A pool-equipment brand needs a corded, tracked robotic pool cleaner for owners of in-ground pools up to 15 m long. It should scrub floors and climb walls, and collect leaves and sand without using the pool's own filter system. Owners empty it after each run with wet hands. One person must be able to lift it out while it is still full of water.

The brand sells online. The cleaner travels as a parcel, and a worn part should cost the owner ten minutes with hand tools, not a return. It lives in sun and in chlorinated or salt water. This is a premium product: cost matters, but reliability comes first.

The brand supplies the control box and an 18.3 m floating cable, 8 mm thick, with plus, minus and data cores.

The maker is an appliance firm with its own assembly and test lines. Its suppliers cover plastics, rubber, foam, sheet metal, machining, castings, textiles, electronics and motors.

| Need | Target or limit |
|---|---|
| Volume | 40,000 a year |
| Width × length × height | at most 450 × 500 × 340 mm |
| Mass with cable | at most 12 kg |
| Depth | 4.9 m, IP68 |
| Supply | 30 V DC, at most 150 W |
| Travel speed | at least 0.15 m/s |
| Scrubbed width | at least 240 mm |
| Flow through the floor inlet, clean filter | at least 10 m³/h |
| Particles held back | 150 microns and larger |
| Debris held | 4 litres, 2 kg when wet |
| Walls | climbs and holds |
| Safety | a 12 mm test finger can't touch the pump's rotor |
| Parcel | survives a 0.8 m drop in its carton |

**Design reasoning**

**What the water asks for**

Three load cases shape the machine. At 4.9 m the water presses with about 0.5 bar on anything sealed. In use the pump pulls perhaps 0.05 bar on the hull. The worst case for structure comes at the pool's edge: I estimate 8.9 kg of cleaner and 16 litres of trapped water, so (8.9 + 16) × 9.81 = 244 N. I design the handle for 250 N.

**Where the dirt goes**

A filter bag under the floor gives a short water path, but the owner would have to turn a dripping machine over to empty it. I put a basket in a well at the top instead. Dirt enters a floor slot near the front, rises through a flat duct, passes a rubber check flap and drops into the basket. A pump behind the basket draws the water through the mesh and throws it out of the lid. The lid is tinted polycarbonate, so the owner can see the dirt; I prefer it to acrylic because of the parcel drop. It opens 100 degrees, and the basket lifts straight out.

The opening into the basket is 186 × 19 mm, about 3,500 mm². At 10 m³/h the water moves there at 0.8 m/s. Eight panels of 100 micron polyester give about 480 cm² of window, nearly fourteen times the inlet, so leaves can cover much of it before the flow suffers.

**One dry box for three motors**

Steering needs a motor for each track, and the pump needs a third. Three separate housings would each need a lid seal and a cable entry. One block needs one lid seal and one socket. The two gearmotors lie end to end across it, and the pump motor stands between them and the basket. Each shaft leaves through two lip seals, six in all.

Case and cover are glass-filled polypropylene, 3 mm thick. At 0.5 bar the case floor carries 208 × 104 mm × 0.05 N/mm² = 1.1 kN, so ribs 5 mm deep run under it every 25 mm. The O-ring's 3 mm cord lies in a groove 2.35 mm deep, which squeezes it 22%. Twelve screws close the joint.

The block leans 13 degrees rearward, so the jet pushes the cleaner down and slightly forward.

**Tracks and brushes from the same motor**

Each gearmotor gives 0.9 N·m at 120 rpm and 30 V. A 12-tooth pinion drives 52 teeth inside the rear wheel, which turns at 27.7 rpm and gives 3.5 N·m after losses. One turn moves the track 40 teeth of 10.07 mm, so the speed is 0.186 m/s. The pull is 3.5 N·m / 0.064 m = 55 N a side.

The brushes could have their own motors. At an estimated 0.3 N·m and 90 rpm, four brush halves take 4 × 2.8 = 11 W before losses, and each motor adds a shaft to seal. I drive them from the wheels instead: a 16-tooth pinion in each wheel turns its brush half 3.25 times as fast as the wheel. Two halves take 2 × 0.3 × 3.25 = 1.95 N·m from their track, which leaves about 24 N a side. The flooded cleaner weighs 6.4 N in water, so climbing doesn't lack torque.

Each half is 129 mm long, and the pair covers 268 mm including a 10.4 mm gap for the centre support. The paddles reach 1 mm below the tracks, so they bend on the floor while the tracks carry the weight. The rubber mats are buttoned on pegs and change in place.

A spring tensioner would add moving parts in the grit. I mould the TPU track 1.1% short and stretch it on. Wheels run on acetal sleeves, each held by one screw under a snap-on cap.

**Pump and current**

I expect the pump to move 15 m³/h. Against 0.05 bar that is 0.0042 m³/s × 5,000 Pa = 21 W of water power. The motor gives 0.25 N·m at 2,800 rpm, or 73 W, which leaves room for a simple three-bladed impeller. Normal current is 3 A for the pump and 0.7 A for each track: 4.4 A × 30 V = 132 W. The board ends the pump's pulse when the total reaches 4.7 A, so a jammed track takes current from the pump and doesn't pull down the supply.

**Getting 250 N from a hand to the chassis**

The handle is the bar of the front trim, in painted ABS. Lifting at the front leaves the tail lowest, where four drain slots open past a rubber flap. The flap shuts again under suction.

Four screws hold the trim to the body's front wall. That wall alone would bend, so gussets tie the screw tubes to two upright webs, which carry the load back to the posts that stand on the chassis. One post socket is round and places the body. The other three are slots that point at it, because ABS chassis and ASA body shrink differently.

**Making it**

At 40,000 a year, moulds pay for the plastic pieces. Shells are 2.8 mm thick, with draft, and edges where mould halves shut on each other lean 3.5 degrees. ASA serves the body, bumper, grille, latch cap and hub caps because it stands sun without paint. Polypropylene serves the basket and the track covers. Flaps and mesh are die-cut, brush mats are moulded in rubber, and two foam floats are moulded to shape. Motors, seals, O-rings, connectors and 316 screws are bought.

**Cable, assembly, service**

The cable enters through a slit TPU bend guard. A collar behind the front wall takes its pull, a clamp steadies it, and it plugs into the block. Inside, the supply, track and pump plugs have three, four and two ways, so each fills only its own socket.

The chassis first takes the track covers and the bend guard, whose screws go in from inside. The motor block, built and leak-tested apart, is then lowered into its saddles. Pinions, brushes, wheels and tracks follow from outside, then cable, floats and bumper. The body comes down with trim, drain flap and grille already fitted, and is screwed from below. Basket and lid go on last. The owner reaches tracks, brush mats and wheel bearings without opening the block.

**Check against the brief**

- Volume: not shown. Moulded and die-cut pieces suit it, but mould cavities and line times must be worked out for 40,000 a year; the price is not costed.
- Size: met. 404 mm over the tracks, 438 mm over the brush tips, about 308 mm to the lip of the outlet hood.
- Mass: my budget was 10 kg with cable. The estimate is 8.9 kg, and 18.3 m of 8 mm cable that floats weighs at most 0.9 kg. Together that is 9.8 kg before the cable's swivel, under 12 kg; to be weighed.
- Depth and IP68: to be tested under pressure.
- Supply: met, 132 W for the motors, with total motor current held to 4.7 A, or 141 W.
- Speed: 0.186 m/s at rated load and 30 V. The cable's two supply cores lose about 2 × 1.4 = 2.8 V, which leaves at most 0.17 m/s. The motor's curve at 27 V must show 0.15 m/s, or the gearing must change.
- Scrubbed width: met, 268 mm overall; the 10.4 mm in the middle is reached only as the cleaner's passes overlap.
- Inlet flow: to be tested. Drains, bleeds and seams leave about 850 mm² open beside the inlet, so roughly a fifth of the pump's flow bypasses it, unfiltered.
- Particles: met for the water that goes through the 100 micron mesh, missed for the fifth that bypasses it. The rim's joint is to be tested with sand. Rubber must seal the seams, and flaps like the tail's the floor drains. The bleeds, 25 mm² in all, stay open to let air out as the hull fills and in as it drains; what still leaks is to be measured.
- Debris: missed by the basket alone. Its three height zones hold 0.94 + 0.92 + 1.44 = 3.3 litres, and the rim adds 0.2. Four litres fit only if leaves heap up under the lid. The basket's rim must rise to add 4 − 3.5 = 0.5 litre, and the lid with it where needed; over a mouth of about 275 cm² that is 18 mm, and 340 − 308 = 32 mm is free. The 2 kg load is to be tested.
- Walls: missed when fully flooded. The jet gives 4.2 kg/s × 1.2 m/s = 5 N, less than the flooded weight of 6.4 N. Trapped air cuts that weight to about 2.5 N while the cleaner is upright, but on a wall some of it may escape. Foam must take that air's place, trimmed on a weighed cleaner: 2.5 N is 3% of its 87 N in air, so a small error would float it. As the pump's guards slow the jet, the tracks then need a friction of at least 2.5 / 5 = 0.5 on wet tile, to be tested, or a faster jet. Sand in the basket adds weight to this sum: the load to climb with must be agreed with the buyer, and the jet sized for it.
- Finger: missed at the outlet, to be tested at the intake. Intake slots are at most 11.4 mm wide, only 0.6 mm under the finger, and the legs between them can bend. The outlet's gaps are wider, with the blades about 80 mm below, just in the test finger's reach. More legs must narrow the intake slots, and a guard the outlet's gaps; the loss of flow is to be measured.
- Parcel drop: to be tested.
- Lifting out full: about 25 kg for one person; 250 N leaves the handle 2% for a jerk, and a break drops the cleaner on someone's feet. Every part and screw from the trim to the chassis must hold 2 × 250 = 500 N, to be tested, and a larger tail drain must lighten the lift.
- Ten-minute repair: to be timed.
- Sun and pool water: not shown. Chlorine attacks acetal and NBR, so pinions, wheel sleeves, brush supports, latch and shaft seals need proven grades or other materials; lid, tracks, track covers, wheels, chassis and bend guard need UV-stable ones.
- Emptying with wet hands: to be tried on the latch and the basket's 96 mm bar, with 2 kg inside.
- 15 m pool: the cable reaches if the control box stands halfway along. √(7.5² + 4.9²) = 9 m leaves 9 m for the pool's width and the way to the box; the brand must confirm that place.

Other weak spots remain. The grip may give 4 to 6 mm at 250 N. Suction may take 1.4 to 1.8 mm of the latch's 3.2 mm hold, and more once the seams are sealed; to be measured with a clogged filter. The latch spring is 304 stainless, the first metal I'd expect to rust in a salt pool; it must be 316, like the screws.

The model that follows has none of these changes yet. I hold back its release for all of them, the handle and the pump's guards first.

design.py (build123d, millimetres) builds the pieces and their assembly, and ends with product, the parts list, where each made piece names the folder of its shop programs. Its other words: bodies: what moves as one, the first standing still; joins: how the copies of a body hold; joints: a tree, each at 0 in the pose drawn; after: joints that move first; holds_by: the pair that keeps a setting, or hand, or load; stops: copies that meet at the end of a range; couples: gears, screws, belts and cables; rolls: how it runs on the floor; springs: their two ends; cables: drawn only; order: each copy with the way it comes from, and how far; show: about six seconds of the product at work; comes_out: pulls right out; along: threaded on before the wire is fixed; in_place: wound, tied or threaded where it sits; limbs: a latch, tab or flap that bends as part of its piece; yearly: how many are made in a year; spec: the ratings, loads, sizes and flows of such a product; turn: leaves its place by turning; drives: what moves each axis; tools: tool points with their payload. Part 1 of 4:

FILE: design.py
"""Tracked robotic pool cleaner with two brushes, a lift-out filter canister and a sealed three-motor block."""

import functools
import math

from build123d import *


# ---------------------------------------------------------------- sizes
WALL = 2.8  # shells
DRAFT = 1.0
FINE_DRAFT = 0.6  # ribs, bores and teeth
SHUT_DRAFT = 3.5  # edges along which the two halves of a mould shut on each other
CORNER_R, ROOT_R = 1.5, 0.8  # inside corners between walls, and at the roots of ribs and bosses
SEAM_GAP = 0.3
SUCTION_GAP = 0.1  # where the hull, from which the pump draws, is shut by a face; twice this where one piece slides over another
PILOT, CLEAR, BOSS = 3.3, 4.5, 8.6  # for 4.2 thread-forming screws
SMALL_PILOT, SMALL_CLEAR, SMALL_BOSS = 2.8, 3.8, 7.2  # for 3.5 screws
TINY_PILOT, TINY_CLEAR, TINY_BOSS = 2.3, 3.2, 6.0  # for 2.9 screws

# Running gear. Its pieces have z outward from the chassis side.
SIDE_X = 141
HALF_BASE, AXLE_Z = 146, 69.5
TRACK_Z = (18, 61)
TRACK_TOOTH_R, TRACK_IN_R, TRACK_OUT_R = 59.7, 62.5, 66.3
TRACK_HALF = HALF_BASE - 2  # drawn as moulded, 10.5 (1.1%) shorter than its way round the wheels: stretched on, each run pulls with about 40 N
SPROCKET_TEETH, RUN_TEETH = 40, 29  # round a wheel, and along one straight run
WHEEL_ROOT_R, WHEEL_TIP_R, WHEEL_RIBS = 59.3, 62.9, 20
WHEEL_HUB_Z, WHEEL_WEB_Z, WHEEL_FACE_Z, WHEEL_CAP_Z = 6, 19, 46, 54
STUB_D, STUB_END, STUB_BOSS_END, JOURNAL_D = 20, 48.8, 29, 25.4
CAP_R, CAP_HOOK_R = 36, 28
MODULE, SHIFT, BACKLASH = 2, 0.3, 0.36
RING_TEETH, DRIVE_TEETH, BRUSH_TEETH = 52, 12, 16
DRIVE_ANGLE, BRUSH_ANGLE = 160, -42  # where the pinions stand in the rear wheel
DRIVE_OFFSET, BRUSH_OFFSET = (MODULE * (RING_TEETH - z) / 2 for z in (DRIVE_TEETH, BRUSH_TEETH))
DRIVE_Y, DRIVE_Z = HALF_BASE + DRIVE_OFFSET * math.cos(math.radians(DRIVE_ANGLE)), AXLE_Z + DRIVE_OFFSET * math.sin(math.radians(DRIVE_ANGLE))
BRUSH_Y, BRUSH_Z = HALF_BASE + BRUSH_OFFSET * math.cos(math.radians(BRUSH_ANGLE)), AXLE_Z + BRUSH_OFFSET * math.sin(math.radians(BRUSH_ANGLE))
BRUSH_PINION_END = WHEEL_WEB_Z - 0.8  # the wheel's web keeps the pinion in
PINION_JOURNAL_D, BRUSH_SQUARE, BRUSH_PIN_D = 15, 11, 10
BUSH_D, BUSH_LENGTH, BUSH_FLANGE, BUSH_KEY, BRUSH_BUSH_Z = 18.6, 7, 1, (2, 0.8), 3.6  # the pinions' bushes
BRUSH_LENGTH, BRUSH_GAP = 129, 10.4
BRUSH_R, SLEEVE_R, CORE_R, SLEEVE_GRIP = 46.4, 25.5, 22.5, 0.2  # the paddles reach 1 below the tracks: each bends on the floor over 24 degrees, and the rows are 20 apart
BLADE_ROWS, BLADE_PITCH, BLADE_LENGTH = 18, 52, 35
BRUSH_PEGS, PEG_NECK, PEG_HEAD = 6, 3, 4.6  # the mat's two ends are buttoned on them in turn
PEG_PITCH, MAT_TONGUE, MAT_GAP = BRUSH_LENGTH / BRUSH_PEGS, 3.2, 1
COVER_SCREWS, COVER_TUBE = (-48, 2), 24
COVER_VENTS, COVER_VENT = (-88, -44, 0, 44, 88), (24, 9)  # notches that let a track cover flood and drain: width and depth
STUB_KEY, TONGUE, SUPPORT_TAB = 3, (3, -30, -26.3), 4  # the bearing's key; half width and ends of a centre support's tongue; its tab

# Chassis
FLOOR_Z, CHASSIS_WALL, CHASSIS_TOP = 14, 3, 152
HOOD_R = BRUSH_R + 1.5
HOOD_TOP = BRUSH_Z + HOOD_R + CHASSIS_WALL
INLET, INLET_TOP, INLET_TOP_Z = (121, -99, -71), (95, -97, -76), 195  # half width, front, rear
POST_X, POST_YS, POST_Z = 126, (-20, 54), 135
POST_SLIDE = 1  # how far a post of the body may lie off the middle of its slot, each way
GATE_TAB = (7, 5.5)  # in the duct's mouth: half width and reach
SUPPORT_SCREW_Y = 112
STAY_TOP, STAY_EDGE, STAY_DRAFT, STAY_LEAD = 180, 1.6, 0.5, (2, 4)  # the web between front wall and duct: its top, its thickness there, draft and lead-in
BUMPER_SCREW, BUMPER_SEAT_Z = (88, -172), 120
FLOAT_PEGS, FLOAT_X, FLOAT_PEG = (-35, 75), 150, (4, 18)
FLOAT_LENGTH, FLOAT_SECTION = 135, [(0, -15.6, 16), (46, -14.7, -1.5), (82, -14, -6.2)]  # height, inner and outer side

# Flank of body and lid: y; shoulder of the skirt, crease, pull of the upper shoulder and top edge (x, z each); rise of the lid's facet
FLANK = [
    (-220, 141, 140, 140.5, 152, 138, 200, 122, 240, 30),
    (-180, 157, 140, 156.5, 152, 154.5, 205, 138, 240, 30),
    (-140, 168, 140, 167.5, 152, 165.5, 212, 147, 242, 28),
    (-100, 173.5, 140, 173, 152, 171, 220, 148, 250, 27),
    (-60, 175, 140, 174.3, 154, 172.3, 226, 145.5, 255, 27),
    (-20, 175, 143, 172.5, 164, 170.5, 232, 142, 257, 31),
    (20, 175, 147, 168, 178, 166, 238, 139, 258, 38),
    (60, 175, 150, 160.5, 192, 159, 243, 136, 259, 45),
    (100, 175, 153, 151, 205, 149.5, 246, 133.5, 260, 52),
    (140, 175, 154, 140.5, 217, 139.3, 248, 131, 260, 58),
    (180, 174, 155, 130.5, 227, 129.7, 250, 128, 260, 62),
    (220, 172, 156, 120.5, 236, 120, 252, 119, 260, 64),
]
# Nose and roof (y, z), in the middle and at CANOPY_X to the side: chin, crease, slope, lid crease, roof
CANOPY_X = 180
CANOPY_MID = [(-197, 110), (-204, 160), (-195, 193), (-166, 224), (-126, 256), (-82, 280), (-23, 285), (40, 288), (100, 288), (160, 285), (230, 276)]
CANOPY_SIDE = [(-173, 130), (-181, 183), (-168, 196), (-146, 216), (-110, 241), (-66, 257), (-18, 262), (40, 266), (100, 268), (160, 266), (230, 258)]
# Tail (y, z) in the middle, its radius in plan, and its corner (z, x, y)
TAIL = [(215, 80), (211.5, 129), (206.5, 158), (198, 190), (187.5, 225), (178.5, 256), (175, 268), (145, 295)]
TAIL_R = 860
TAIL_CORNER = [(78, 176.5, 197), (154, 174.5, 189), (190, 158.5, 185), (227, 131.5, 177), (300, 128, 160)]
SEAM = [(-121, 236), (-103, 245), (-80, 249.5), (-45, 252), (5, 254), (100, 256), (240, 256)]  # of lid and body
TRIM_LINE = [(-179.2, 130), (-176.2, 178), (-164, 198), (-144, 219), SEAM[0]]
SKIRT_SIDE = [(-240, 148), (-30, 147), (130, 142.5), (170, 141), (193, 127), (194, 40)]
SKIRT_REAR = [(125, 98), (151, 123), (240, 133)]
BULKHEAD_Y = -131
WELL, WELL_RIM = (117, -128, 136), 4  # half width, front, rear; the rim's height
WELL_WALL, RIM_FRONT = 2.4, -108
WELL_FOOT = [(-140, 212), (-76, 212), (-68, 242), (100, 242), (101, 253), (111, 253), (112, 242), (150, 242)]  # (y, z) of the lower edge of its wall; the notch vents the shoulders
WELL_DIP = [(84, 219), (98, 237), (98.3, 250)]
TRIM_DEPTH, TRIM_STEP, TRIM_FOOT = (10, 16), 186.5, 136.5
TRIM_SCREWS, TRIM_TUBE, TRIM_RIB = [(114, 168), (114, 200)], (26, 14), 2.8
WEB_X, WEB_EDGE, WEB_FOOT = 130, 1.5, (153, 215)  # the webs behind the front wall: thickness of the lower edge, and its height at each end
GUSSET, GUSSET_X = 2.8, 136  # level ribs from the tubes of the trim's screws to past the webs
DECK_Z, GATE_PAD_Y = SEAM[-1][1], 142.3

# Lid and latch
HINGE_Y, HINGE_Z, HINGE_X, HINGE_PIN, KNUCKLE_R, LID_OPEN = 170, 254, 81, 3, 3.5, 100
HINGE_LENGTH, HINGE_END = 30, 14  # of the pin; from a hinge's middle to the pin's head and clip, 0.4 clear of the cheeks
LUG_XS, LUG_SLOT, CHEEK = (HINGE_X - 9, HINGE_X + 9), 2.1, 2.5  # the lid's lugs; half the slot that each swings in; the walls beside it
STOP_RISE, STOP_FROM, STOP_TO = 7.5, 17, 22  # the bridges that the lugs' fingers meet: above and ahead of the pin
FORK_TOP = HINGE_Z + STOP_RISE + 3.2
REBATE_X, REBATE_Y, REBATE_Z = 118, 163, 244.5
OUTLET_Y, OUTLET_R, OUTLET_Z = 95, 38.6, 270
BLEED_YS, BLEED_D = (-69.5, -80.5), 4  # air leaves the lid here, from each side of the canister's rib
LATCH_Y, LATCH_Z, LATCH_PIN, LATCH_OPEN = -131, 239, 5, 15
TRAY_X, TRAY_Y, TRAY_Z = 50.5, -110.5, 230
CAP_SCREW, CAP_SEAT_Z = (22, -119.5), 246
SPRING_Y, SPRING_SEAT_Z, SPRING_D, SPRING_WIRE = -118, 246, 6, 0.7
CATCH_Z, CATCH_DEPTH = 207, 6.2
GRILLE = [(88, 170, 10), (113, 218, 10), (91, 242, 10)]  # one side (x, z, radius)
GRILLE_FOOT = 168.7
GRILLE_FIELD, GRILLE_PROUD, GRILLE_SINK = [(81.5, 179, 5), (95.5, 212.5, 3)], 6.5, 0.6  # one side of the sunk field round the lower cells
LOW_PITCH, HIGH_PITCH, CELL_RISE, CELL_WEB, LOW_ROW, HIGH_ROW = 16, 15, 8.4, 1.3, 183, 226.5  # of the columns, and of the cells in a column
GRILLE_HOOKS = [(3 * LOW_PITCH + 7, LOW_ROW, 178.8), (5 * HIGH_PITCH + 6.5, HIGH_ROW, 174.6)]  # x, z, and the y at which each catches, behind a cell
GRILLE_BARB = 1
DRAIN_X, DRAIN_Y, DRAIN_Z, DRAIN_FOOT, DRAIN_LEAN = 66, 180, 232, 177, 2  # recess behind the grille: half width, its seat at the pegs, its floor
DRAIN_FLAP, DRAIN_PEGS = [(-63, -37, 3), (63, -37, 3), (63, 5.5, 3), (-63, 5.5, 3)], (-48, -16, 16, 48)
DRAIN_SLOTS = (-45, -15, 15, 45)

# Canister
BASKET_WALL, MESH = 2.2, 0.3
BASKET_SIDE = [(-62, 42), (-12, 42), (3, 143), (86, 192), (90, 245), (-75, 245)]  # (y, z)
BASKET_FRONT = [(78, 42), (106.5, 222), (107, 245)]  # (x, z)
RIM_Z, SHELF_Y, NOTCH_R = 252, -112, 53
RIM_WIDTH = 4.2
RIM_SPIGOT = [(RIM_Z - 1, 1.85), (RIM_Z + 2, 1.9), (RIM_Z + 6, 3.2)]  # its outer face (z, inward from the rim's): 0.6 clear of the lid's rib, then a lead-in
HANDLE_X, HANDLE_Y, HANDLE_WALL = 78, -104.5, 2.6
GRIP_X, GRIP_Z, GRIP_BAR = 48, 245.5, 8  # the bar in the handle's middle: half length, underside and width
SKIRT_DEPTH, CRADLE_TOP, CRADLE_LEAD = 14, 65, 10  # the shelf's skirt; the cradle's ramps
FLAP_PEGS, FLAP_PEG_Y, FLAP_PEG_D, FLAP_HOLE = (-78, -26, 26, 78), -104, 3.4, 3.1
FLAP_OUTLINE, FLAP_THICK = [(-96, -4.8, 3), (96, -4.8, 3), (96, 30, 3), (-96, 30, 3)], 1.5

# Motor block: x across, y rearward and z along the pump, from the middle of the drive axis
PUMP_LEAN, PUMP_Y = 13, -55
CASE_X, CASE_FRONT, CASE_REAR, CASE_FLOOR, CASE_TOP, CASE_WALL = 104, -89.5, 14.5, -45, 30, 3
COVER_TOP, CASE_RIB = 53, 5
CASE_LUG, END_LUG_Y = 11, -43
CASE_SCREWS = [*[(x, y) for x in range(-100, 101, 50) for y in (CASE_FRONT - CASE_LUG, CASE_REAR + CASE_LUG)], *[(s * (CASE_X + CASE_LUG), END_LUG_Y) for s in (1, -1)]]
CASE_MOUNT, CASE_FOOT, FOOT_Z = (-2, 19), (93, -42), CASE_FLOOR - CASE_WALL - CASE_RIB  # the bosses for a screw from the side, and for one from below
TRUNNION_D, TRUNNION_END = 24, 136.4
GEARBOX_X, GEARBOX_SCREWS = 103, [(-27, 4), (-27, -27), (4, -27)]
SHAFT_D, SHAFT_END, PINION_GRIP = 8, 136, 16
SHAFT_NOSE, DRIVE_FLAT, PUMP_FLAT = 7, 2.5, 3  # the shafts' ends are stepped down, so that the seals' lips pass clear of the flats
SEAL_D, SEAL_WIDTH = 16, 5
PUMP_D, PUMP_LENGTH, PUMP_SCREW_R = 63, 92, 21
IMPELLER_Z, IMPELLER_R = 80, 34
GUIDE_FOOT_R, GUIDE_FOOT_Z, GUIDE_VANES = 46, 64, 12
POWER_AT, POWER_PLUG_TOP, POWER_SEAT, POWER_HEXAGON = (-68, -12), 30, COVER_TOP + 1.5, 24
GLAND_CORD, GLAND_GROOVE = 2, (21.2, 1.5)  # the O-ring under the socket, and its recess
WIRE_CLIP = (66, -54)
BOARD_AT, BOARD_SIZE, BOARD_HOLE = (67, -38, 40), (62, 90, 1.6), (26, 40)
SOCKETS, SOCKET_X, PIN_PITCH, PLUG_TOP = {"supply": (36, 3), "drive": (13, 4), "motor": (-17, 2)}, 17, 3.96, 16.5
CABLE_D, WIRE_D = 8, 1.8
SLEEVE_AT, SLEEVE_LEAN, SLEEVE_HEIGHT = (-136.6, -198, 122), 8, 63
SLEEVE_SCREWS, SLEEVE_TAB, SLEEVE_SLIT = [(-181, 129), (-163, 137)], (-1.5, 2.5), (1.2, 2.7)
SLEEVE_BORE = [(CABLE_D / 2 + 0.1, -15), (CABLE_D / 2 + 0.1, 14), (5, 18), (5.3, 29), (5.6, 37), (5.9, 43), (6.3, 51), (7, SLEEVE_HEIGHT + 1)]  # (r, z): it flares toward its mouth
CABLE_STOP = (15, 8)
CLAMP_AT, CLAMP_REACH, CLAMP_BAR, CLAMP_SQUEEZE = (-122, -139, 105), 9.5, 3.3, 1  # on the cable's axis


# ---------------------------------------------------------------- modelling helpers
def point(axis, u, v, at):
    """The point (u, v) of a sketch that lies square to the axis: (y, z) for x, (x, z) for y, (x, y) for z."""
    return Vector({"x": (at, u, v), "y": (u, at, v), "z": (u, v, at)}[axis])


def polar(r, degrees):
    return r * math.cos(math.radians(degrees)), r * math.sin(math.radians(degrees))


def slope(degrees):
    return math.tan(math.radians(degrees))


def mirrored(half):
    """An outline from its half on the plus side."""
    return [*half, *[(-p[0], *p[1:]) for p in half[::-1] if p[0]]]


def rectangle(u0, u1, v0, v1, radius=0):
    return [(u0, v0, radius), (u1, v0, radius), (u1, v1, radius), (u0, v1, radius)]


def inset(points, by):
    """The outline moved inward; a third number is a corner's radius."""
    flat = [Vector(p[:2]) for p in points]
    hand = math.copysign(1, sum(a.cross(b).Z for a, b in zip(flat, flat[1:] + flat[:1])))
    moved = []
    for before, here, after, given in zip(flat[-1:] + flat, flat, flat[1:] + flat[:1], points):
        a, b = (here - before).normalized(), (after - here).normalized()
        shift = Vector(-a.Y - b.Y, a.X + b.X) * (hand * by / (1 + a.dot(b)))
        radius = given[2] if len(given) > 2 else 0
        moved.append((here.X + shift.X, here.Y + shift.Y, radius and max(radius - by * math.copysign(1, hand * a.cross(b).Z), 0.4)))
    return moved


def outline(axis, points, at):
    """A closed wire through the points, with their corner radii."""
    flat, corners = [point(axis, *p[:2], at) for p in points], []
    for before, here, after, given in zip(flat[-1:] + flat, flat, flat[1:] + flat[:1], points):
        radius = given[2] if len(given) > 2 else 0
        a, b = (before - here).normalized(), (after - here).normalized()
        half = math.radians(a.get_angle(b)) / 2
        corners.append([here + a * (radius / math.tan(half)), here + (a + b).normalized() * (radius / math.sin(half) - radius), here + b * (radius / math.tan(half))] if radius else [here])
    edges = []
    for corner, following in zip(corners, corners[1:] + corners[:1]):
        edges += [Edge.make_three_point_arc(*corner)] if len(corner) == 3 else []
        edges.append(Edge.make_line(corner[-1], following[0]))
    return Wire(edges)


def stack(axis, *levels):
    """A ruled loft through (place, outline) pairs."""
    return Solid.make_loft([outline(axis, points, at) for at, points in levels], ruled=True)


def prism(axis, points, start, end, draft=0):
    """An outline extruded from start to end; draft narrows it on the way."""
    if draft:
        return stack(axis, (start, points), (end, inset(points, abs(end - start) * slope(draft))))
    return Solid.extrude(Face(outline(axis, points, start)), point(axis, 0, 0, end - start))


def pin(axis, centre, start, end, d, draft=0):
    """A round boss or hole, d across at its start; draft narrows it on the way."""
    plane, length = Plane(point(axis, *centre, start), z_dir=point(axis, 0, 0, end - start)), abs(end - start)
    return Solid.make_cone(d / 2, d / 2 - length * slope(draft), length, plane) if draft else Solid.make_cylinder(d / 2, length, plane)


def pilot(axis, centre, mouth, floor, d):
    """A cored hole for a thread-forming screw."""
    return pin(axis, centre, mouth, floor, d + 0.15, FINE_DRAFT)


def turned(points):
    """A section (r, z) revolved about z."""
    return Solid.revolve(Face(outline("y", points, 0)), 360, Axis.Z)


def both(*solids):
    """The solids and their mirror images on the other side."""
    return [*solids, *[s.mirror(Plane.YZ) for s in solids]]


def around(solid, count, first=0):
    return [solid.rotate(Axis.Z, first + 360 * k / count) for k in range(count)]


def rounded(solid, where, radius=CORNER_R):
    """The solid, rounded along the edges whose middles are picked by where."""
    return solid.fillet(radius, [edge for edge in solid.edges() if where(edge @ 0.5)])


def inside_corners(shape, where=lambda p: True, longer=0):
    """The edges, of more than some length, at which two faces meet in a sharp hollow; where picks among them by their middles."""
    sides = {}
    for face in shape.faces():
        for edge in face.edges():
            sides.setdefault(edge, []).append(face)
    corners = []
    for edge, faces in sides.items():
        if len(faces) == 2 and edge.length > longer and where(edge @ 0.5):
            a, b = (face.normal_at(edge @ 0.5) for face in faces)
            corners += [edge] if a.get_angle(b) > 40 and a.cross(b).dot(edge % 0.5) < 0 else []
    return corners


def between(rows, at):
    """The value at a place, on the straight lines through (place, value) rows."""
    (a, u), (b, v) = next((pair for pair in zip(rows, rows[1:]) if at <= pair[1][0]), rows[-2:])
    return u + (v - u) * (at - a) / (b - a)


def gear_outline(teeth, root, tip, widen, z):
    """Involute teeth of 20 degrees, the first on +x, each widened by so much on the pitch circle."""
    pitch_r, pressure = MODULE * teeth / 2, math.radians(20)
    base_r, involute = pitch_r * math.cos(pressure), lambda a: math.tan(a) - a
    half = (MODULE * (math.pi / 2 + 2 * SHIFT * math.tan(pressure)) + widen) / (2 * pitch_r) + involute(pressure)
    low = max(root, base_r + 0.02)
    flank = [(r, math.degrees(half - involute(math.acos(base_r / r)))) for r in (low, low + 0.4 * (tip - low), tip)]
    edges = []
    for k in range(teeth):
        spot = lambda r, a, turn=k: Vector(*polar(r, a + 360 * turn / teeth), z)
        rise, fall, foot = [spot(r, -a) for r, a in flank], [spot(r, a) for r, a in flank[::-1]], flank[0][1]
        edges += [Edge.make_three_point_arc(*rise), Edge.make_line(rise[-1], fall[0]), Edge.make_three_point_arc(*fall)]
        following = spot(low, -foot, k + 1)
        edges.append(Edge.make_three_point_arc(fall[-1], spot(root, 180 / teeth), following) if low > root else Edge.make_line(fall[-1], following))
    return Wire(edges)


def gear(teeth, root, tip, widen, start, end):
    """A moulded gear: full size at its start, with draft toward its end."""
    less = abs(end - start) * slope(FINE_DRAFT)
    return Solid.make_loft([gear_outline(teeth, root, tip, widen, start), gear_outline(teeth, root - less, tip - less, widen - 2 * less, end)], ruled=True)


def pinion_teeth(teeth, start, end):
    return gear(teeth, MODULE * (teeth / 2 - 1.25 + SHIFT), MODULE * (teeth / 2 + 0.95 + SHIFT), -BACKLASH / 2, start, end)


# ---------------------------------------------------------------- the skin, from which body, trim and lid are cut
@functools.cache
def flank(depth):
    """All that lies between the two flanks, so deep under the skin."""
    wires = []
    for y, xb, zb, xc, zc, xk, zk, xe, ze, rise in FLANK:
        half = [(xb + 1.5, 70), (xb, zb), (xb - 0.27 * (xb - xc), (zb + zc) / 2), (xc, zc), (xk, zk), (xe, ze), (xe - 45, ze + rise), (40, 345)]
        right = [Vector(x, y, z) for x, z, _ in inset(mirrored(half), depth)[: len(half)]]
        left = [Vector(-p.X, y, p.Z) for p in right]
        side = lambda p: [Edge.make_line(*p[:2]), Edge.make_bezier(*p[1:4]), Edge.make_bezier(*p[3:6]), Edge.make_line(*p[5:7]), Edge.make_line(*p[6:])]
        wires.append(Wire([*side(right), Edge.make_line(right[-1], left[-1]), *side(left)[::-1], Edge.make_line(left[0], right[0])]))
    return Solid.make_loft(wires)


@functools.cache
def canopy(depth):
    """All that lies behind the nose and under the roof."""
    wires = []
    for x, profile in ((-CANOPY_X, CANOPY_SIDE), (0, CANOPY_MID), (CANOPY_X, CANOPY_SIDE)):
        p = [Vector(x, y, z) for y, z, _ in inset([*profile, (260, 110)], depth)]
        curves = [Edge.make_spline(p[1:6], parameters=[0, 1, 2.3, 3.8, 5.4]), Edge.make_spline(p[5:-1], parameters=[0, 1, 2.1, 3.2, 4.3, 5.5])]
        wires.append(Wire([Edge.make_line(*p[:2]), *curves, Edge.make_line(*p[-2:]), Edge.make_line(p[-1], p[0])]))
    return Solid.make_loft(wires)


@functools.cache
def tail(depth):
    """All that lies ahead of the rear face."""
    p = [Vector(0, y, z) for y, z, _ in inset([(215.5, 50), *TAIL, (TAIL[-1][0], 340), (-330, 340), (-330, 50)], depth)]
    profile = Wire([Edge.make_line(*p[:2]), Edge.make_spline(p[1 : len(TAIL)]), *Wire.make_polygon([*p[len(TAIL) - 1 :], p[0]], close=False).edges()])
    axis = Axis((0, TAIL[0][0] - TAIL_R, 0), (0, 0, 1))
    return Solid.revolve(Face(profile).rotate(axis, -40), 80, axis)


def tail_corners(depth):
    """What rounds the two rear corners."""
    wires = []
    for z, x, y in TAIL_CORNER:
        a, b, c, d = (Vector(x + u - 0.75 * depth, y + v - 0.75 * depth, z) for u, v in ((4, -19), (-3.6, -3), (-20, 7), (25, 25)))
        wires.append(Wire([Edge.make_three_point_arc(a, b, c), Edge.make_line(c, d), Edge.make_line(d, a)]))
    return both(Solid.make_loft(wires, ruled=True))


@functools.cache
def hull(depth):
    """Flanks and tail together."""
    with BuildPart() as shape:
        add(flank(depth))
        add(tail(depth), mode=Mode.INTERSECT)
        add(tail_corners(depth), mode=Mode.SUBTRACT)
    return shape.part


def under_seam(lift, front):
    """All that lies under the lid's seam, raised by lift; front closes the outline ahead of it."""
    seam = [(y, z + lift, radius) for (y, z), radius in zip(SEAM, (0, 60, 150, 0, 0, 0, 0))]
    return prism("x", [*front, *seam, (SEAM[-1][0], 30), (front[0][0], 30)], -240, 240)


def under_skirt(lift=0):
    """All that lies under the body's lower edge."""
    side = prism("x", [*[(y + lift, z + lift) for y, z in SKIRT_SIDE], (SKIRT_SIDE[0][0], 40)], -240, 240)
    return [side, prism("y", mirrored([*[(x, z + lift) for x, z in SKIRT_REAR], (SKIRT_REAR[-1][0], 40)]), 150, 260)]


def post_top(y):
    return between(SEAM, y)


def bulkhead_back(z):
    return BULKHEAD_Y + between([(140, 2.7), (260, 3.9)], z)


def behind_trim(gap):
    """All that lies behind the trim, which is deepest along its lower edge."""
    shallow, deep = TRIM_DEPTH
    return canopy(deep + gap) + (canopy(shallow + gap) & prism("x", [(-230, TRIM_STEP + gap + 2), (-100, TRIM_STEP + gap - 4), (-100, 270), (-230, 270)], -170, 170))


WELL_PLAN = mirrored([(WELL[0], WELL[1], 22), (WELL[0], WELL[2], 12)])


def well_room(depth):
    """The filter well, so deep into its wall. It clears the canister by 7 a side."""
    foot = [*WELL_FOOT, (WELL_FOOT[-1][0], 290), (WELL_FOOT[0][0], 290)]
    return prism("z", inset(WELL_PLAN, -depth), 208, 280, -FINE_DRAFT) & prism("x", foot, -130, 130)


def under_rim(lift):
    """All that lies under the top of the well's rim."""
    return under_seam(WELL_RIM + lift, [(-240, 200), (-126, 232)]) - prism("z", rectangle(-250, 250, -250, RIM_FRONT - lift), 20, 280)


def drain_recess(depth):
    """The wedge behind the grille in which the drain flap swings, so deep into its wall."""
    seat = lambda z: (DRAIN_Y - depth + (DRAIN_Z - z) * slope(DRAIN_LEAN), z)
    top = DRAIN_Z + 6.2 + 1.6 * depth
    side = prism("x", [seat(top), seat(DRAIN_FOOT + 1 - depth), (215, DRAIN_FOOT - depth), (215, top + 0.6)], -80, 80)
    plan = lambda z, less: (z, mirrored([(DRAIN_X + depth - less, 170), (DRAIN_X + depth - less + 0.7, 216)]))
    return side & stack("z", plan(170, 0.3 * depth), plan(250, 0))


def lug_slots():
    """The slots in which the lid's lugs swing, open from below up to their bridges."""
    reach = math.hypot(STOP_TO, STOP_RISE) + 0.6
    top, foot = HINGE_Z + STOP_RISE, REBATE_Z - WALL - 1
    plan = lambda x, z, rear: (z, inset(rectangle(x - LUG_SLOT, x + LUG_SLOT, HINGE_Y - reach, rear), (z - top) * slope(FINE_DRAFT)))
    return both(*[stack("z", plan(x, 225, fork_back(foot)), plan(x, foot, fork_back(foot)), plan(x, top, fork_back(top) + 0.2)) for x in LUG_XS])


def fork_back(z):
    return HINGE_Y + KNUCKLE_R + (HINGE_Z - z) * slope(SHUT_DRAFT)


def fork_profile():
    """A hinge's cheek, seen from the side."""
    front, foot, knuckle = HINGE_Y - STOP_TO - 5.4, REBATE_Z - 1, HINGE_Z + KNUCKLE_R
    return [(front - 0.4, foot), (fork_back(foot), foot), (fork_back(knuckle), knuckle, 3), (HINGE_Y - KNUCKLE_R, knuckle), (HINGE_Y - STOP_FROM, FORK_TOP), (front, FORK_TOP, 2)]


def pin_cradles():
    """The seats of the hinge pins in the cheeks, open upward."""
    play, lean = HINGE_PIN / 2 + 0.1, slope(SHUT_DRAFT)
    section = [(HINGE_Y + s * (play + z * lean), HINGE_Z + z, radius) for s, z, radius in ((-1, -play, play - 0.05), (1, -play, play - 0.05), (1, 9, 0), (-1, 9, 0))]
    return both(prism("x", section, HINGE_X - HINGE_END - 1, HINGE_X + HINGE_END + 1))


def hinge_forks():
    """Over the deck, for each lug: two cheeks that cradle the pin, and the bridge between them."""
    top, profile, half = FORK_TOP, fork_profile(), LUG_SLOT + CHEEK
    forks = [prism("z", rectangle(x - half - 0.05, x + half + 0.05, 135, 180), REBATE_Z - 1, top, FINE_DRAFT) & prism("x", profile, 60, 100) for x in LUG_XS]
    gaps = [prism("z", rectangle(x - LUG_SLOT, x + LUG_SLOT, HINGE_Y - STOP_FROM, 180), HINGE_Z + STOP_RISE - 0.5, top + 1, -FINE_DRAFT) for x in LUG_XS]
    return both(*[fork - gap for fork, gap in zip(forks, gaps)])


def hinge_ribs():
    """Under the deck the cheeks run on as ribs, the outer ones far down the tail."""
    ribs = []
    for x, out in zip(LUG_XS, (-1, 1)):
        for side, foot in ((out, 198), (-out, 237)):
            middle = x + side * (LUG_SLOT + CHEEK / 2)
            blade = prism("z", rectangle(middle - CHEEK / 2, middle + CHEEK / 2, WELL[2] + 0.8, 200), DECK_Z, foot, FINE_DRAFT)
            ribs.append(blade & prism("x", [(135, 260), (135, 244), (200, 176 if side == out else 222), (200, 260)], 60, 100))
    return both(*ribs)


def handle_web():
    """Hung from the deck, it takes the handle's pull from the front wall to the posts."""
    half = lambda foot, z: WEB_EDGE / 2 + (z - foot) * slope(FINE_DRAFT)
    section = lambda foot: [(WEB_X + side * half(foot, z), z) for side, z in ((-1, foot), (1, foot), (1, DECK_Z), (-1, DECK_Z))]
    blade = stack("y", (BULKHEAD_Y + 2, section(WEB_FOOT[0])), (POST_YS[1], section(WEB_FOOT[1])))
    return blade & under_seam(-WALL / 2, [(BULKHEAD_Y, 226)])


def tube_gusset(centre, length):
    """It ties a tube of the trim's screws to the web behind the wall."""
    (x, z), root, tip = centre, BULKHEAD_Y + 1, BULKHEAD_Y - length + 1
    blade = prism("y", rectangle(x - 1, GUSSET_X + 1, z - GUSSET / 2, z + GUSSET / 2), root, tip - 1, FINE_DRAFT)
    return blade & prism("z", [(x, root), (GUSSET_X, root), (x + CLEAR / 2, tip), (x, tip)], z - GUSSET, z + GUSSET)


def make_body():
    """Blue shell: flanks, tail, the deck round the filter well, the front wall of the well, and the hinges."""
    with BuildPart() as room:
        add(hull(WALL))
        add(under_seam(-WALL, [(-240, SEAM[0][1] - WALL)]), mode=Mode.INTERSECT)
        add(stack("z", *[(z, rectangle(-200, 200, front, bulkhead_back(z))) for z, front in ((140, BULKHEAD_Y + 0.9), (260, BULKHEAD_Y - 0.3))]), mode=Mode.SUBTRACT)
        add(prism("x", [(REBATE_Y - WALL - 0.3, 270), (REBATE_Y - WALL, REBATE_Z - WALL), (200, REBATE_Z - WALL), (200, 270)], -REBATE_X - WALL, REBATE_X + WALL), mode=Mode.SUBTRACT)
        add([well_room(WELL_WALL) - prism("z", rectangle(-200, 200, -200, BULKHEAD_Y + 1), 200, 300), drain_recess(WALL)], mode=Mode.SUBTRACT)
        add([prism("x", [(BULKHEAD_Y + 1, 226), (SEAM[0][0] + 1.5, SEAM[0][1] - WALL + 0.4), (SEAM[0][0] + 1.5, 240), (BULKHEAD_Y + 1, 240)], -200, 200), *hinge_ribs()], mode=Mode.SUBTRACT)
        x, z, catch = GRILLE_HOOKS[1]  # ribs for the grille's upper hooks to catch on
        add(both(prism("z", rectangle(x - 2.3, x - 0.12, catch, 200), REBATE_Z - 1.5, z - 4, FINE_DRAFT)), mode=Mode.SUBTRACT)
    with BuildPart() as rim:
        add(prism("z", inset(WELL_PLAN, -3.5), 215, 265, FINE_DRAFT))
        add(under_rim(0), mode=Mode.INTERSECT)
        add(under_seam(-1, [(-240, 235)]), mode=Mode.SUBTRACT)
    with BuildPart() as cheeks:
        add(both(prism("y", rectangle(104.5, 107.5, 156, 226), BULKHEAD_Y + 1, -190, FINE_DRAFT)))
        add(behind_trim(0.5), mode=Mode.INTERSECT)
    with BuildPart() as body:
        add(hull(0))
        add(under_seam(0, TRIM_LINE[:-1]), mode=Mode.INTERSECT)
        add(prism("x", [(REBATE_Y - 0.4, 270), (REBATE_Y, REBATE_Z), (200, REBATE_Z), (200, 270)], -130, 130) & prism("z", rectangle(-REBATE_X, REBATE_X, 150, 210), REBATE_Z - 1, 271, -DRAFT), mode=Mode.SUBTRACT)
        add(hinge_forks())
        add([room.part, *under_skirt()], mode=Mode.SUBTRACT)
        add([rim.part, cheeks.part])
        fillet(inside_corners(body.part, lambda p: p.Y > REBATE_Y - 1 or p.Y < BULKHEAD_Y + 1, 40), WALL / 2)
        fillet(inside_corners(body.part, lambda p: BULKHEAD_Y + 2 < p.Y < BULKHEAD_Y + 4 and abs(p.X) > 155), WALL / 2)  # behind the front wall, which takes the handle's pull
        add(prism("z", rectangle(-160, 160, BULKHEAD_Y - 1, BULKHEAD_Y + 4), 130, CHASSIS_TOP + SUCTION_GAP), mode=Mode.SUBTRACT)
        # the well, and the dip in its front wall
        add(well_room(0), mode=Mode.SUBTRACT)
        add(prism("y", mirrored(WELL_DIP), -150, -105), mode=Mode.SUBTRACT)
        add(prism("z", rectangle(-5, 5, GATE_PAD_Y - 1.7, GATE_PAD_Y + 1.7, 1), DECK_Z - 1, FORK_TOP, FINE_DRAFT))  # a pad for the gate
        # the latch's catch, with a ramp on top
        add(prism("x", [(BULKHEAD_Y + 1, CATCH_Z), (BULKHEAD_Y - CATCH_DEPTH, CATCH_Z), (BULKHEAD_Y - CATCH_DEPTH, CATCH_Z + 1), (BULKHEAD_Y + 1, CATCH_Z + CATCH_DEPTH + 3.5)], -24, 24))
        add(prism("y", [(-46, 197), (46, 197), (50, 217), (48, 217), (44.5, 199), (-44.5, 199), (-48, 217), (-50, 217)], BULKHEAD_Y + 1, BULKHEAD_Y - 1.2))
        # tubes for the trim's screws, and posts down to the chassis, cored from the deck; gussets and webs tie them together
        tubes = [pin("y", centre, BULKHEAD_Y + 1, BULKHEAD_Y - length, 9.6, FINE_DRAFT) + tube_gusset(centre, length) for centre, length in zip(TRIM_SCREWS, TRIM_TUBE)]
        posts = [pin("z", (POST_X, y), post_top(y) - 1.5, POST_Z + 16, 14.6, FINE_DRAFT) + pin("z", (POST_X, y), POST_Z + 17, POST_Z, BOSS + 0.3, FINE_DRAFT) for y in POST_YS]
        add(both(*tubes, handle_web() + posts))
        bores = [pin("y", centre, BULKHEAD_Y + 6, BULKHEAD_Y - length - 1, CLEAR, -FINE_DRAFT) for centre, length in zip(TRIM_SCREWS, TRIM_TUBE)]
        cores = [core for y in POST_YS for core in (pin("z", (POST_X, y), post_top(y) + 1, POST_Z + 18.5, 10.2, FINE_DRAFT), pilot("z", (POST_X, y), POST_Z - 1, POST_Z + 15.5, PILOT))]
        add(both(*bores, *cores), mode=Mode.SUBTRACT)
        fillet(inside_corners(body.part, lambda p: p.Y > POST_YS[0] - 8 and abs(p.X) < POST_X + 2 and abs(p.Z - post_top(p.Y) + WALL) < 0.5, 25), WALL / 2)  # under the deck
        at_gusset = lambda p: p.Y < BULKHEAD_Y + 1 and any(x < abs(p.X) < GUSSET_X and abs(p.Z - z) < GUSSET for x, z in TRIM_SCREWS)
        at_web = lambda p: abs(abs(p.X) - WEB_X) < 2 and p.Z > WEB_FOOT[0] + 5 and (BULKHEAD_Y + 2 < p.Y < BULKHEAD_Y + 4 or SEAM[0][0] + 2 < p.Y < POST_YS[1])
        fillet(inside_corners(body.part, lambda p: at_gusset(p) or at_web(p), 5), WALL / 2)
        # hinges: the cheeks' cradles are open upward, the hook between them rearward
        play = HINGE_PIN / 2 + 0.1
        add(lug_slots(), mode=Mode.SUBTRACT)
        add(pin_cradles(), mode=Mode.SUBTRACT)
        hook = [(REBATE_Y - 1, REBATE_Z - 1), (HINGE_Y + KNUCKLE_R, REBATE_Z - 1), (HINGE_Y + KNUCKLE_R - 0.2, HINGE_Z + 5.2, 3.4), (REBATE_Y + 0.6, HINGE_Z + 5.2, 2), (REBATE_Y - 1, HINGE_Z + 1)]
        add(both(prism("z", rectangle(HINGE_X - 2.6, HINGE_X + 2.6, 160, 180), REBATE_Z - 1, 262, FINE_DRAFT) & prism("x", hook, 60, 100)))
        add(both(prism("x", rectangle(HINGE_Y - play, HINGE_Y + 9, HINGE_Z - play, HINGE_Z + play, play - 0.05), HINGE_X - 3, HINGE_X + 3)), mode=Mode.SUBTRACT)
        # the drain: its recess, slots and the flap's pegs; slots for the grille's hooks
        add(drain_recess(0), mode=Mode.SUBTRACT)
        add([prism("y", rectangle(x - 13, x + 13, DRAIN_Z - 33, DRAIN_Z - 10, 3), DRAIN_Y - 5, DRAIN_Y + 5) for x in DRAIN_SLOTS], mode=Mode.SUBTRACT)
        add([pin("y", (x, DRAIN_Z), DRAIN_Y - 1, DRAIN_Y + 3.5, FLAP_PEG_D) for x in DRAIN_PEGS])
        add(both(*[prism("y", rectangle(x - 0.2, x + 2.7, z - 2.1, z + 2.1), catch + 1.7 if z > LOW_ROW else catch - 1, 215) for x, z, catch in GRILLE_HOOKS]), mode=Mode.SUBTRACT)
    return body.part


TRIM_FACE = mirrored([(80, 152, 12), (108, 134.5, 6), (185, 154.5), (185, SEAM[0][1]), (107, SEAM[0][1]), (102, 212, 40), (92, 192, 12)])


def trim_front(depth):
    """The trim seen from the front, with the arch for the cable sleeve, drafted along its pull."""
    face = [*TRIM_FACE[:10], (-185, SEAM[0][1]), (-185, 176), (-152, 176), (-148, 196, 9), (-125, 196, 9), (-122, 150), (-110, 135, 4), (-80, 152, 12)]
    return prism("y", inset(face, depth), -118, -210, FINE_DRAFT)


def ahead_of_body(gap):
    return prism("x", [*[(y - gap, z + gap / 2) for y, z in TRIM_LINE], (SEAM[0][0] - gap, 260), (-240, 260), (-240, TRIM_LINE[0][1])], -200, 200)


def make_trim():
    """Silver frame round the hand recess; its bar is the carrying handle."""
    with BuildPart() as room:
        add(trim_front(WALL))
        add(canopy(WALL), mode=Mode.INTERSECT)
        add(flank(WALL), mode=Mode.INTERSECT)
    with BuildPart() as posts:
        for centre, length in zip(TRIM_SCREWS, TRIM_TUBE):
            add(both(pin("y", centre, BULKHEAD_Y - length, -205, BOSS - 0.4, -FINE_DRAFT)))
        (x, z), tip = TRIM_SCREWS[0], BULKHEAD_Y - TRIM_TUBE[0] - 1  # the lower posts take most of the lift: gussets above and below
        add(both(stack("y", *[(y, rectangle(x - half, x + half, z - high, z + high)) for y, half, high in ((-205, 1.2, 11.5), (-181, 0.95, 11), (tip, 0.7, 3.5))])))
        add(canopy(WALL / 2), mode=Mode.INTERSECT)
    with BuildPart() as ribs:  # a lattice behind the handle, which runs on to the posts
        at_post = lambda n, rise: (TRIM_SCREWS[n][0] - 1.6, TRIM_SCREWS[n][1] + rise)
        nodes = [*[(27 * k + 1, (154, 192.5)[k % 2]) for k in range(4)], at_post(0, 1.2)]
        for (x0, z0), (x1, z1) in [*zip(nodes, nodes[1:]), ((73, 154), at_post(1, -1.8)), ((88, 149), at_post(0, -1.2)), ((TRIM_SCREWS[0][0], TRIM_FOOT), (TRIM_SCREWS[0][0], 197))]:
            half = TRIM_RIB / 2 * math.hypot(x1 - x0, z1 - z0) / abs(z1 - z0)
            add(both(prism("y", [(x0 - half, z0), (x0 + half, z0), (x1 + half, z1), (x1 - half, z1)], -206, -150, FINE_DRAFT)))
        add(canopy(WALL / 2), mode=Mode.INTERSECT)
        add(trim_front(1.2), mode=Mode.INTERSECT)
    with BuildPart() as trim:
        add(trim_front(0))
        add(canopy(0), mode=Mode.INTERSECT)
        add(flank(0), mode=Mode.INTERSECT)
        add(ahead_of_body(SEAM_GAP), mode=Mode.INTERSECT)
        add(room.part, mode=Mode.SUBTRACT)
        fillet(inside_corners(trim.part, lambda p: p.Z > 160, 20), WALL / 2)
        add(ribs.part)
        add([behind_trim(0), prism("z", rectangle(-200, 200, -220, -100), 100, TRIM_FOOT)], mode=Mode.SUBTRACT)
        fillet(inside_corners(trim.part, lambda p: p.Z < 160, 30), WALL / 2)
        add(posts.part)
        for centre, length, deep in zip(TRIM_SCREWS, TRIM_TUBE, (33.5, 30)):
            add(both(pilot("y", centre, BULKHEAD_Y - length + 1, BULKHEAD_Y - length - deep, PILOT)), mode=Mode.SUBTRACT)
    return trim.part


def bumper_form(depth):
    """The bumper's face and top, and the floor of the hand recess."""
    plan = lambda y, x: inset(mirrored([(x, -100), (x, y + 30, 14), (x - 42, y + 7, 90), (0, y, 700)]), depth)
    middle = [(-230, 127), (-189, 131), (-186, 139), (-164, 143), (-146, 165), (-120, 171)]
    low = [(-230, 127), (-189, 131), (-186, 131.5), (-164, 137), (-146, 146), (-120, 160)]
    corner = [(-230, 146), (-189, 146.3), (-186, 146.4), (-164, 146.7), (-146, 147), (-120, 147.3)]
    rows = [(x - 0.3 * depth * (x < 100), inset([*top, (-120, 60), (-230, 60)], depth)) for x, top in ((170, corner), (158, corner), (106, low), (92, low), (66, middle))]
    with BuildPart() as form:
        add(stack("z", (95, plan(-214.5, 158)), (175, plan(-199, 155.5))))
        add(stack("x", *rows, *[(-x, top) for x, top in rows[::-1]]), mode=Mode.INTERSECT)
    return form.part


def under_bumper(lift=0):
    """All that lies under the bumper's lower edge."""
    edge = prism("y", mirrored([(110, 100 + lift), (146, 123 + lift), (200, 127 + lift), (200, 50)]), -250, -90)
    return [edge, *both(prism("x", [(-196, 50), (-192, 118 + lift), (-176, 128 + lift), (-160, 134 + lift), (-90, 134 + lift), (-90, 50)], 134, 200))]

def make_bumper():
    with BuildPart() as panel:
        add(prism("y", mirrored([(52, 106, 6), (69, 131), (69, 140)]), -225, -195))
        add(bumper_form(0).moved(Location((0, 0.7, 0))), mode=Mode.SUBTRACT)
    with BuildPart() as cups:
        add(both(pin("z", BUMPER_SCREW, BUMPER_SEAT_Z, 150, 14, -DRAFT)))
        add(bumper_form(WALL / 2), mode=Mode.INTERSECT)
    with BuildPart() as bumper:
        add(bumper_form(0))
        room = rounded(bumper_form(WALL).solid(), lambda p: abs(p.X) < 1 and p.Y < -180 and (p.Y < -195 or p.Z > 135) and p.Z > 120, ROOT_R)
        add([room, *under_bumper()], mode=Mode.SUBTRACT)
        add(panel.part, mode=Mode.SUBTRACT)
        add(prism("z", rectangle(-200, 200, BULKHEAD_Y - SEAM_GAP, -80), 60, 200), mode=Mode.SUBTRACT)
        add(prism("z", rectangle(-200, -124, -240, -152, 5), 60, 200), mode=Mode.SUBTRACT)  # room for the cable sleeve
        add(cups.part)
        fillet(inside_corners(bumper.part, lambda p: math.dist((abs(p.X), p.Y), BUMPER_SCREW) < 8), WALL / 2)
        add(both(pin("z", BUMPER_SCREW, BUMPER_SEAT_Z + 2.5, 160, 9.4, -DRAFT), pin("z", BUMPER_SCREW, BUMPER_SEAT_Z - 1, BUMPER_SEAT_Z + 3, CLEAR)), mode=Mode.SUBTRACT)
    return bumper.part


def outlet_hood(depth):
    """The collar that stands over the flow guide's top, and the hood that turns the jet rearward."""
    rings = [(OUTLET_Z + SEAM_GAP, OUTLET_Y, OUTLET_R - depth * 1.15), (287 - 0.5 * depth, OUTLET_Y, OUTLET_R + 0.2 - depth * 1.3), (313, OUTLET_Y + 18, 30 - depth * 1.25)]
    return Solid.make_loft([Wire.make_circle(r, Plane((0, y, z))) for z, y, r in rings], ruled=True)


def outlet_scoop(depth):
    """The slanting mouth of the hood, and the trough behind it."""
    section = lambda half, z: inset(mirrored([(half, z), (half + 30, z + 50)]), -depth)
    return stack("y", (64, section(42, 317)), (134, section(31, 274)), (190, section(44, 281)))


def latch_tray(depth):
    return prism("z", inset([(-TRAY_X, -175), (TRAY_X, -175), (TRAY_X, TRAY_Y, 10), (-TRAY_X, TRAY_Y, 10)], -depth), TRAY_Z - depth, 290, -DRAFT)


def tray_mouth(lift=0):
    """All that lies ahead of the tray, under the lid's front edge."""
    front = lambda z: (LATCH_Y - 6 + lift + (TRAY_Z - z) * slope(SHUT_DRAFT), z)
    top = SEAM[0][1] + SEAM_GAP + lift
    return prism("x", [(-190, 220), front(220), front(top), (-190, top)], -70, 70)


def over_seam(lift):
    """What is cut from under the lid."""
    return under_seam(lift, [(-240, SEAM[0][1] + lift)])


def lid_form(depth):
    with BuildPart() as form:
        add(hull(depth))
        add(canopy(depth), mode=Mode.INTERSECT)
    return form.part


def basket_rim(by):
    """The outline of the canister's mouth, moved inward; the notch is cut from it."""
    return inset(rectangle(-BASKET_FRONT[-1][0], BASKET_FRONT[-1][0], BASKET_SIDE[-1][0], BASKET_SIDE[-2][0], 9), by)


def pump_axis_y(z):
    foot = BLOCK * Location((0, PUMP_Y, 0))
    return foot.position.Y + (z - foot.position.Z) * slope(PUMP_LEAN)


def hinge_lug(x):
    """A plate from the roof down past the pin. Its finger meets the body's bridge when the lid is open."""
    finger = [Vector(-ahead, STOP_RISE).rotate(Axis.Z, LID_OPEN) for ahead in (STOP_FROM - 3, STOP_TO)]
    (root_y, root_z), (tip_y, tip_z) = [(HINGE_Y + p.X, HINGE_Z + p.Y) for p in finger]
    front, over = HINGE_Y - STOP_FROM + 1.8, HINGE_Z + STOP_RISE + 4
    profile = [(100, 292), (118, over + 2), (front, over, 1.5), (front + 1.6, root_z, 8), (root_y, root_z), (tip_y, tip_z), (HINGE_Y + 3, tip_z), (HINGE_Y + 3.3, HINGE_Z + 3), (185, HINGE_Z + 3), (185, 292)]
    return prism("z", rectangle(x - 2, x + 2, 90, 190), 292, 225, FINE_DRAFT) & prism("x", profile, 60, 100)


def hinge_notches(lift=0):
    """Room in the lid's rear edge, beside and between the lugs, for the body's cheeks and the pin's clip."""
    edges = [HINGE_X - HINGE_END - 0.2, *[x + s * 1.7 for x in LUG_XS for s in (-1, 1)], HINGE_X + HINGE_END + 4]
    return both(*[prism("z", rectangle(x0, x1, 164, 186), HINGE_Z + 2, HINGE_Z + 6.5 + lift, DRAFT) for x0, x1 in zip(edges[::2], edges[1::2])])


def make_lid():
    """Tinted lid with the outlet hood, the latch's tray, the ribs that close the well and the canister, two air bleeds and four hinge lugs."""
    notch, foot = (0, pump_axis_y(RIM_Z)), WELL_DIP[0][1] - 1
    with BuildPart() as well_rib:  # it lies on the well's rim and front wall, so that the pump draws through the inlet
        add(prism("z", inset(WELL_PLAN, -2.3), foot, 294, -FINE_DRAFT))
        add(prism("z", inset(WELL_PLAN, -1.1), foot - 1, 295, FINE_DRAFT), mode=Mode.SUBTRACT)
        front_wall = under_seam(SUCTION_GAP, [(y, z + SUCTION_GAP) for y, z in TRIM_LINE[:-1]]) - prism("y", inset(mirrored(WELL_DIP), SUCTION_GAP), -150, -105)
        trim_ends = both(prism("z", rectangle(105.8, 130, -140, SEAM[0][0]), foot, SEAM[0][1] + SEAM_GAP))
        add([front_wall, *trim_ends, under_rim(SUCTION_GAP), outlet_scoop(WALL / 2)], mode=Mode.SUBTRACT)
    with BuildPart() as inside:
        add(prism("z", basket_rim(1.3), RIM_Z + SUCTION_GAP, 295, FINE_DRAFT))
        add(pin("z", notch, RIM_Z, 296, 2 * NOTCH_R + 2.6, -FINE_DRAFT), mode=Mode.SUBTRACT)
    with BuildPart() as ribs:
        add(prism("z", basket_rim(0), RIM_Z + SUCTION_GAP, 294, -FINE_DRAFT))
        add([pin("z", notch, RIM_Z, 296, 2 * NOTCH_R, FINE_DRAFT), inside.part], mode=Mode.SUBTRACT)
        add(both(stack("z", (268, rectangle(HINGE_X - 0.7, HINGE_X + 0.7, 92, 158)), (290, rectangle(HINGE_X - 1, HINGE_X + 1, 88, 160)))))
        add([*both(*[hinge_lug(x) for x in LUG_XS]), well_rib.part])
        add(both(prism("z", rectangle(*LUG_XS, 156.6, 158.2), 272, 290, -FINE_DRAFT)))
        add(lid_form(WALL / 2) + prism("z", rectangle(-100, 100, 150, 180), 220, HINGE_Z + 3), mode=Mode.INTERSECT)
    with BuildPart() as room:
        add(lid_form(WALL))
        add([outlet_scoop(WALL), outlet_hood(0)], mode=Mode.SUBTRACT)
    with BuildPart() as tray:
        add(latch_tray(2.5))
        add(canopy(WALL / 2), mode=Mode.INTERSECT)
        add(tray_mouth(), mode=Mode.SUBTRACT)
    with BuildPart() as lid:
        add(lid_form(0))
        add(over_seam(SEAM_GAP), mode=Mode.SUBTRACT)
        add(outlet_hood(0))
        add([room.part, outlet_scoop(0)], mode=Mode.SUBTRACT)
        add(hinge_notches(), mode=Mode.SUBTRACT)
        add([ribs.part, tray.part])
        add([outlet_hood(WALL), latch_tray(0)], mode=Mode.SUBTRACT)
        fillet(inside_corners(lid.part, lambda p: p.Y < HINGE_Y - 20 and math.hypot(p.X, p.Y - OUTLET_Y) > OUTLET_R + 2, 45), ROOT_R)
        add([pin("z", (0, y), 270, 290, BLEED_D) for y in BLEED_YS], mode=Mode.SUBTRACT)
        add(prism("z", rectangle(-1.2, 1.2, OUTLET_Y - OUTLET_R - 2, OUTLET_Y - OUTLET_R + 6), OUTLET_Z, 284.5, FINE_DRAFT), mode=Mode.SUBTRACT)  # the air round the collar leaves by this slit
        add(prism("z", rectangle(-5, 5, TAIL[5][0] - 2.3, TAIL[5][0] + 0.1), SEAM[-1][1] + SEAM_GAP, SEAM[-1][1] + 2.7))  # a flat for the gate
        # the tray: a gap for the hook, saddles for the latch, the spring's post, the cap's screws
        add(prism("z", rectangle(-26, 26, -150, LATCH_Y - 1.8), 220, TRAY_Z + 1), mode=Mode.SUBTRACT)
        add(both(prism("z", rectangle(38.5, 41.5, LATCH_Y - 5.5, LATCH_Y + 5.5), TRAY_Z - 1, LATCH_Z + 1, FINE_DRAFT)))
        add(prism("x", rectangle(LATCH_Y - LATCH_PIN / 2 - 0.1, LATCH_Y + LATCH_PIN / 2 + 0.1, LATCH_Z - LATCH_PIN / 2 - 0.1, LATCH_Z + 9, LATCH_PIN / 2), -44, 44), mode=Mode.SUBTRACT)
        add(pin("z", (0, SPRING_Y), TRAY_Z - 1, SPRING_POST_Z, 3.8, FINE_DRAFT))
        add(both(pin("z", CAP_SCREW, TRAY_Z - 1, CAP_SEAT_Z, 10.6, DRAFT)))
        add(both(pin("z", CAP_SCREW, TRAY_Z - 3, CAP_SEAT_Z - 2.5, 6.8, DRAFT), pin("z", CAP_SCREW, CAP_SEAT_Z - 3, CAP_SEAT_Z + 1, TINY_CLEAR)), mode=Mode.SUBTRACT)
        # the hinge pins' holes
        add(both(pin("x", (HINGE_Y, HINGE_Z), HINGE_X - 12, HINGE_X + 12, HINGE_PIN + 0.2)), mode=Mode.SUBTRACT)
    return lid.part


SPRING_POST_Z = LATCH_Z + (SPRING_SEAT_Z - LATCH_Z) / math.cos(math.radians(LATCH_OPEN)) - (SPRING_Y + 1.75 - LATCH_Y) * slope(LATCH_OPEN)
CAP_PLAN = [(-TRAY_X + 0.5, -139, 4), (TRAY_X - 0.5, -139, 4), (TRAY_X - 0.5, TRAY_Y - 0.5, 10), (-TRAY_X + 0.5, TRAY_Y - 0.5, 10)]


def make_latch_cap():
    """Blue cap; its ribs keep the latch in its saddles and stop the latch's tail."""
    with BuildPart() as posts:
        add(both(pin("z", CAP_SCREW, CAP_SEAT_Z, 275, TINY_BOSS - 0.2, -FINE_DRAFT), prism("z", rectangle(39, 41, LATCH_Y - 2, LATCH_Y + 2), LATCH_Z + LATCH_PIN / 2 + 0.1, 270, -FINE_DRAFT)))
        add(prism("z", rectangle(-6, 6, SPRING_Y - 0.8, SPRING_Y + 0.8), SPRING_SEAT_Z + 3, 275, -FINE_DRAFT))
        add(canopy(-2.4), mode=Mode.INTERSECT)
    with BuildPart() as room:
        add(prism("z", [(x, y - 6 * (y < -130), r) for x, y, r in inset(CAP_PLAN, 1.8)], 235, 280, DRAFT))
        add(canopy(-1.3), mode=Mode.INTERSECT)
    with BuildPart() as cap:
        add(prism("z", CAP_PLAN, 235, 280, DRAFT))
        add(canopy(-3.5), mode=Mode.INTERSECT)
        add([room.part, canopy(2)], mode=Mode.SUBTRACT)
        add(posts.part)
        add(both(pilot("z", CAP_SCREW, CAP_SEAT_Z - 1, CAP_SEAT_Z + 13, TINY_PILOT)), mode=Mode.SUBTRACT)
    return cap.part


def make_latch():
    """Paddle, hook and spring tail on one pivot. The origin is on the pivot."""
    paddle = [(-10.4, 7.4), (-24, -4.5, 5), (-29.5, -15), (-26.5, -16.2), (-21.5, -6.4, 3), (-10.4, 2.2)]
    paddle_end = [(-11.2, 5.5), (-22.6, -4.4, 4), (-23.9, -7), (-23, -7.4), (-21.7, -5.5, 3), (-11.2, 3.4)]
    blend = lambda part: [tuple(u + (v - u) * part for u, v in zip(a, (*b, 0))) for a, b in zip(inset(paddle, 0.5), paddle_end)]
    corner = [(37 + 11 * math.sin(math.radians(angle)), blend(1 - math.cos(math.radians(angle)))) for angle in (0, 25, 48, 70, 90)]
    neck = [(-13, 3), (-13, 0), (-1, -1.4), (-1, 1.4), (-10, 2.6)]
    lip = CATCH_Z - LATCH_Z - 0.5
    hook = [(-10.5, 1), (-10.5, lip - 4.5), (-7.5, lip - 4.5), (-3, lip - 0.8), (-3, lip), (-7.2, lip), (-7.2, 0)]
    seat = SPRING_SEAT_Z - LATCH_Z
    lever = [(-0.5, 0), (2.2, -1), (8, seat), (17, seat), (17, seat + 3), (6, seat + 3)]
    with BuildPart() as latch:
        add(stack("x", (0, paddle), *corner))
        add([prism("x", neck, 0, 37.5, FINE_DRAFT), prism("x", hook, 0, 21, FINE_DRAFT), prism("x", lever, 0, 14, FINE_DRAFT)])
        add(pin("x", (0, 0), 0, 43.5, LATCH_PIN + 0.8, FINE_DRAFT))
        mirror(about=Plane.YZ)
    return latch.part


GRILLE_PLANE = Plane((0, 193.5, 205), x_dir=(-1, 0, 0), z_dir=(0, *polar(1, 17)))


def rear_panel(depth):
    """The part of the tail that carries the grille."""
    return tail(depth) & prism("y", rectangle(-130, 130, 150, 255), 150, 230)


def grille_form(depth):
    """A bevelled pad that follows the tail."""
    rim = mirrored([(x, (z - GRILLE_PLANE.origin.Z) / math.cos(math.radians(17)), r) for x, z, r in GRILLE])
    with BuildPart() as form:
        add(stack("z", (-12, inset(rim, 1.1 * depth - 5)), (10, inset(rim, 1.1 * depth + 6))).moved(Location(GRILLE_PLANE)))
        add(rear_panel(depth - GRILLE_PROUD), mode=Mode.INTERSECT)
    return form.part


def grille_cell(x, z, pitch):
    """A hexagon with its points to the sides, through the grille."""
    tip, flat, half = pitch / 2 + 2, pitch / 2 - 2, CELL_RISE / 2
    return prism("y", inset([(x + u, z + v) for u, v in mirrored([(flat, -half), (tip, 0), (flat, half)])], CELL_WEB / 2), 170, 220)


def honeycomb():
    """The open cells: thirteen columns below, cut off by their field, and a chain of single and double cells above."""
    field = prism("y", mirrored(GRILLE_FIELD), 170, 220)
    rows = lambda column: range(4) if column % 2 else (2.5, 3.5) if abs(column) == 6 else (-0.5, 0.5, 1.5, 2.5, 3.5)
    lower = [grille_cell(LOW_PITCH * k, LOW_ROW + CELL_RISE * row, LOW_PITCH) & field for k in range(-6, 7) for row in rows(k)]
    return lower + [grille_cell(HIGH_PITCH * k, HIGH_ROW + CELL_RISE * row, HIGH_PITCH) for k in range(-5, 6) for row in ((0,) if k % 2 else (-0.5, 0.5))]


def grille_hook(x, z, catch):
    """An arm 13 long or more, whose barb has a ramp of 30 degrees."""
    crest = catch - 0.6
    tip = crest - (GRILLE_BARB + 0.4) / slope(30)
    arm = [(x + (210 - catch) * slope(FINE_DRAFT), 210), (x, catch), (x - GRILLE_BARB, catch), (x - GRILLE_BARB, crest), (x + 0.4, tip), (x + 1.3, tip), (x + 2.1, 210)]
    return prism("z", arm, z - 3, z + 3) & stack("y", (210, rectangle(x - 2, x + 3, z - 2, z + 2)), (165, rectangle(x - 2, x + 3, z - 1.5, z + 1.5)))
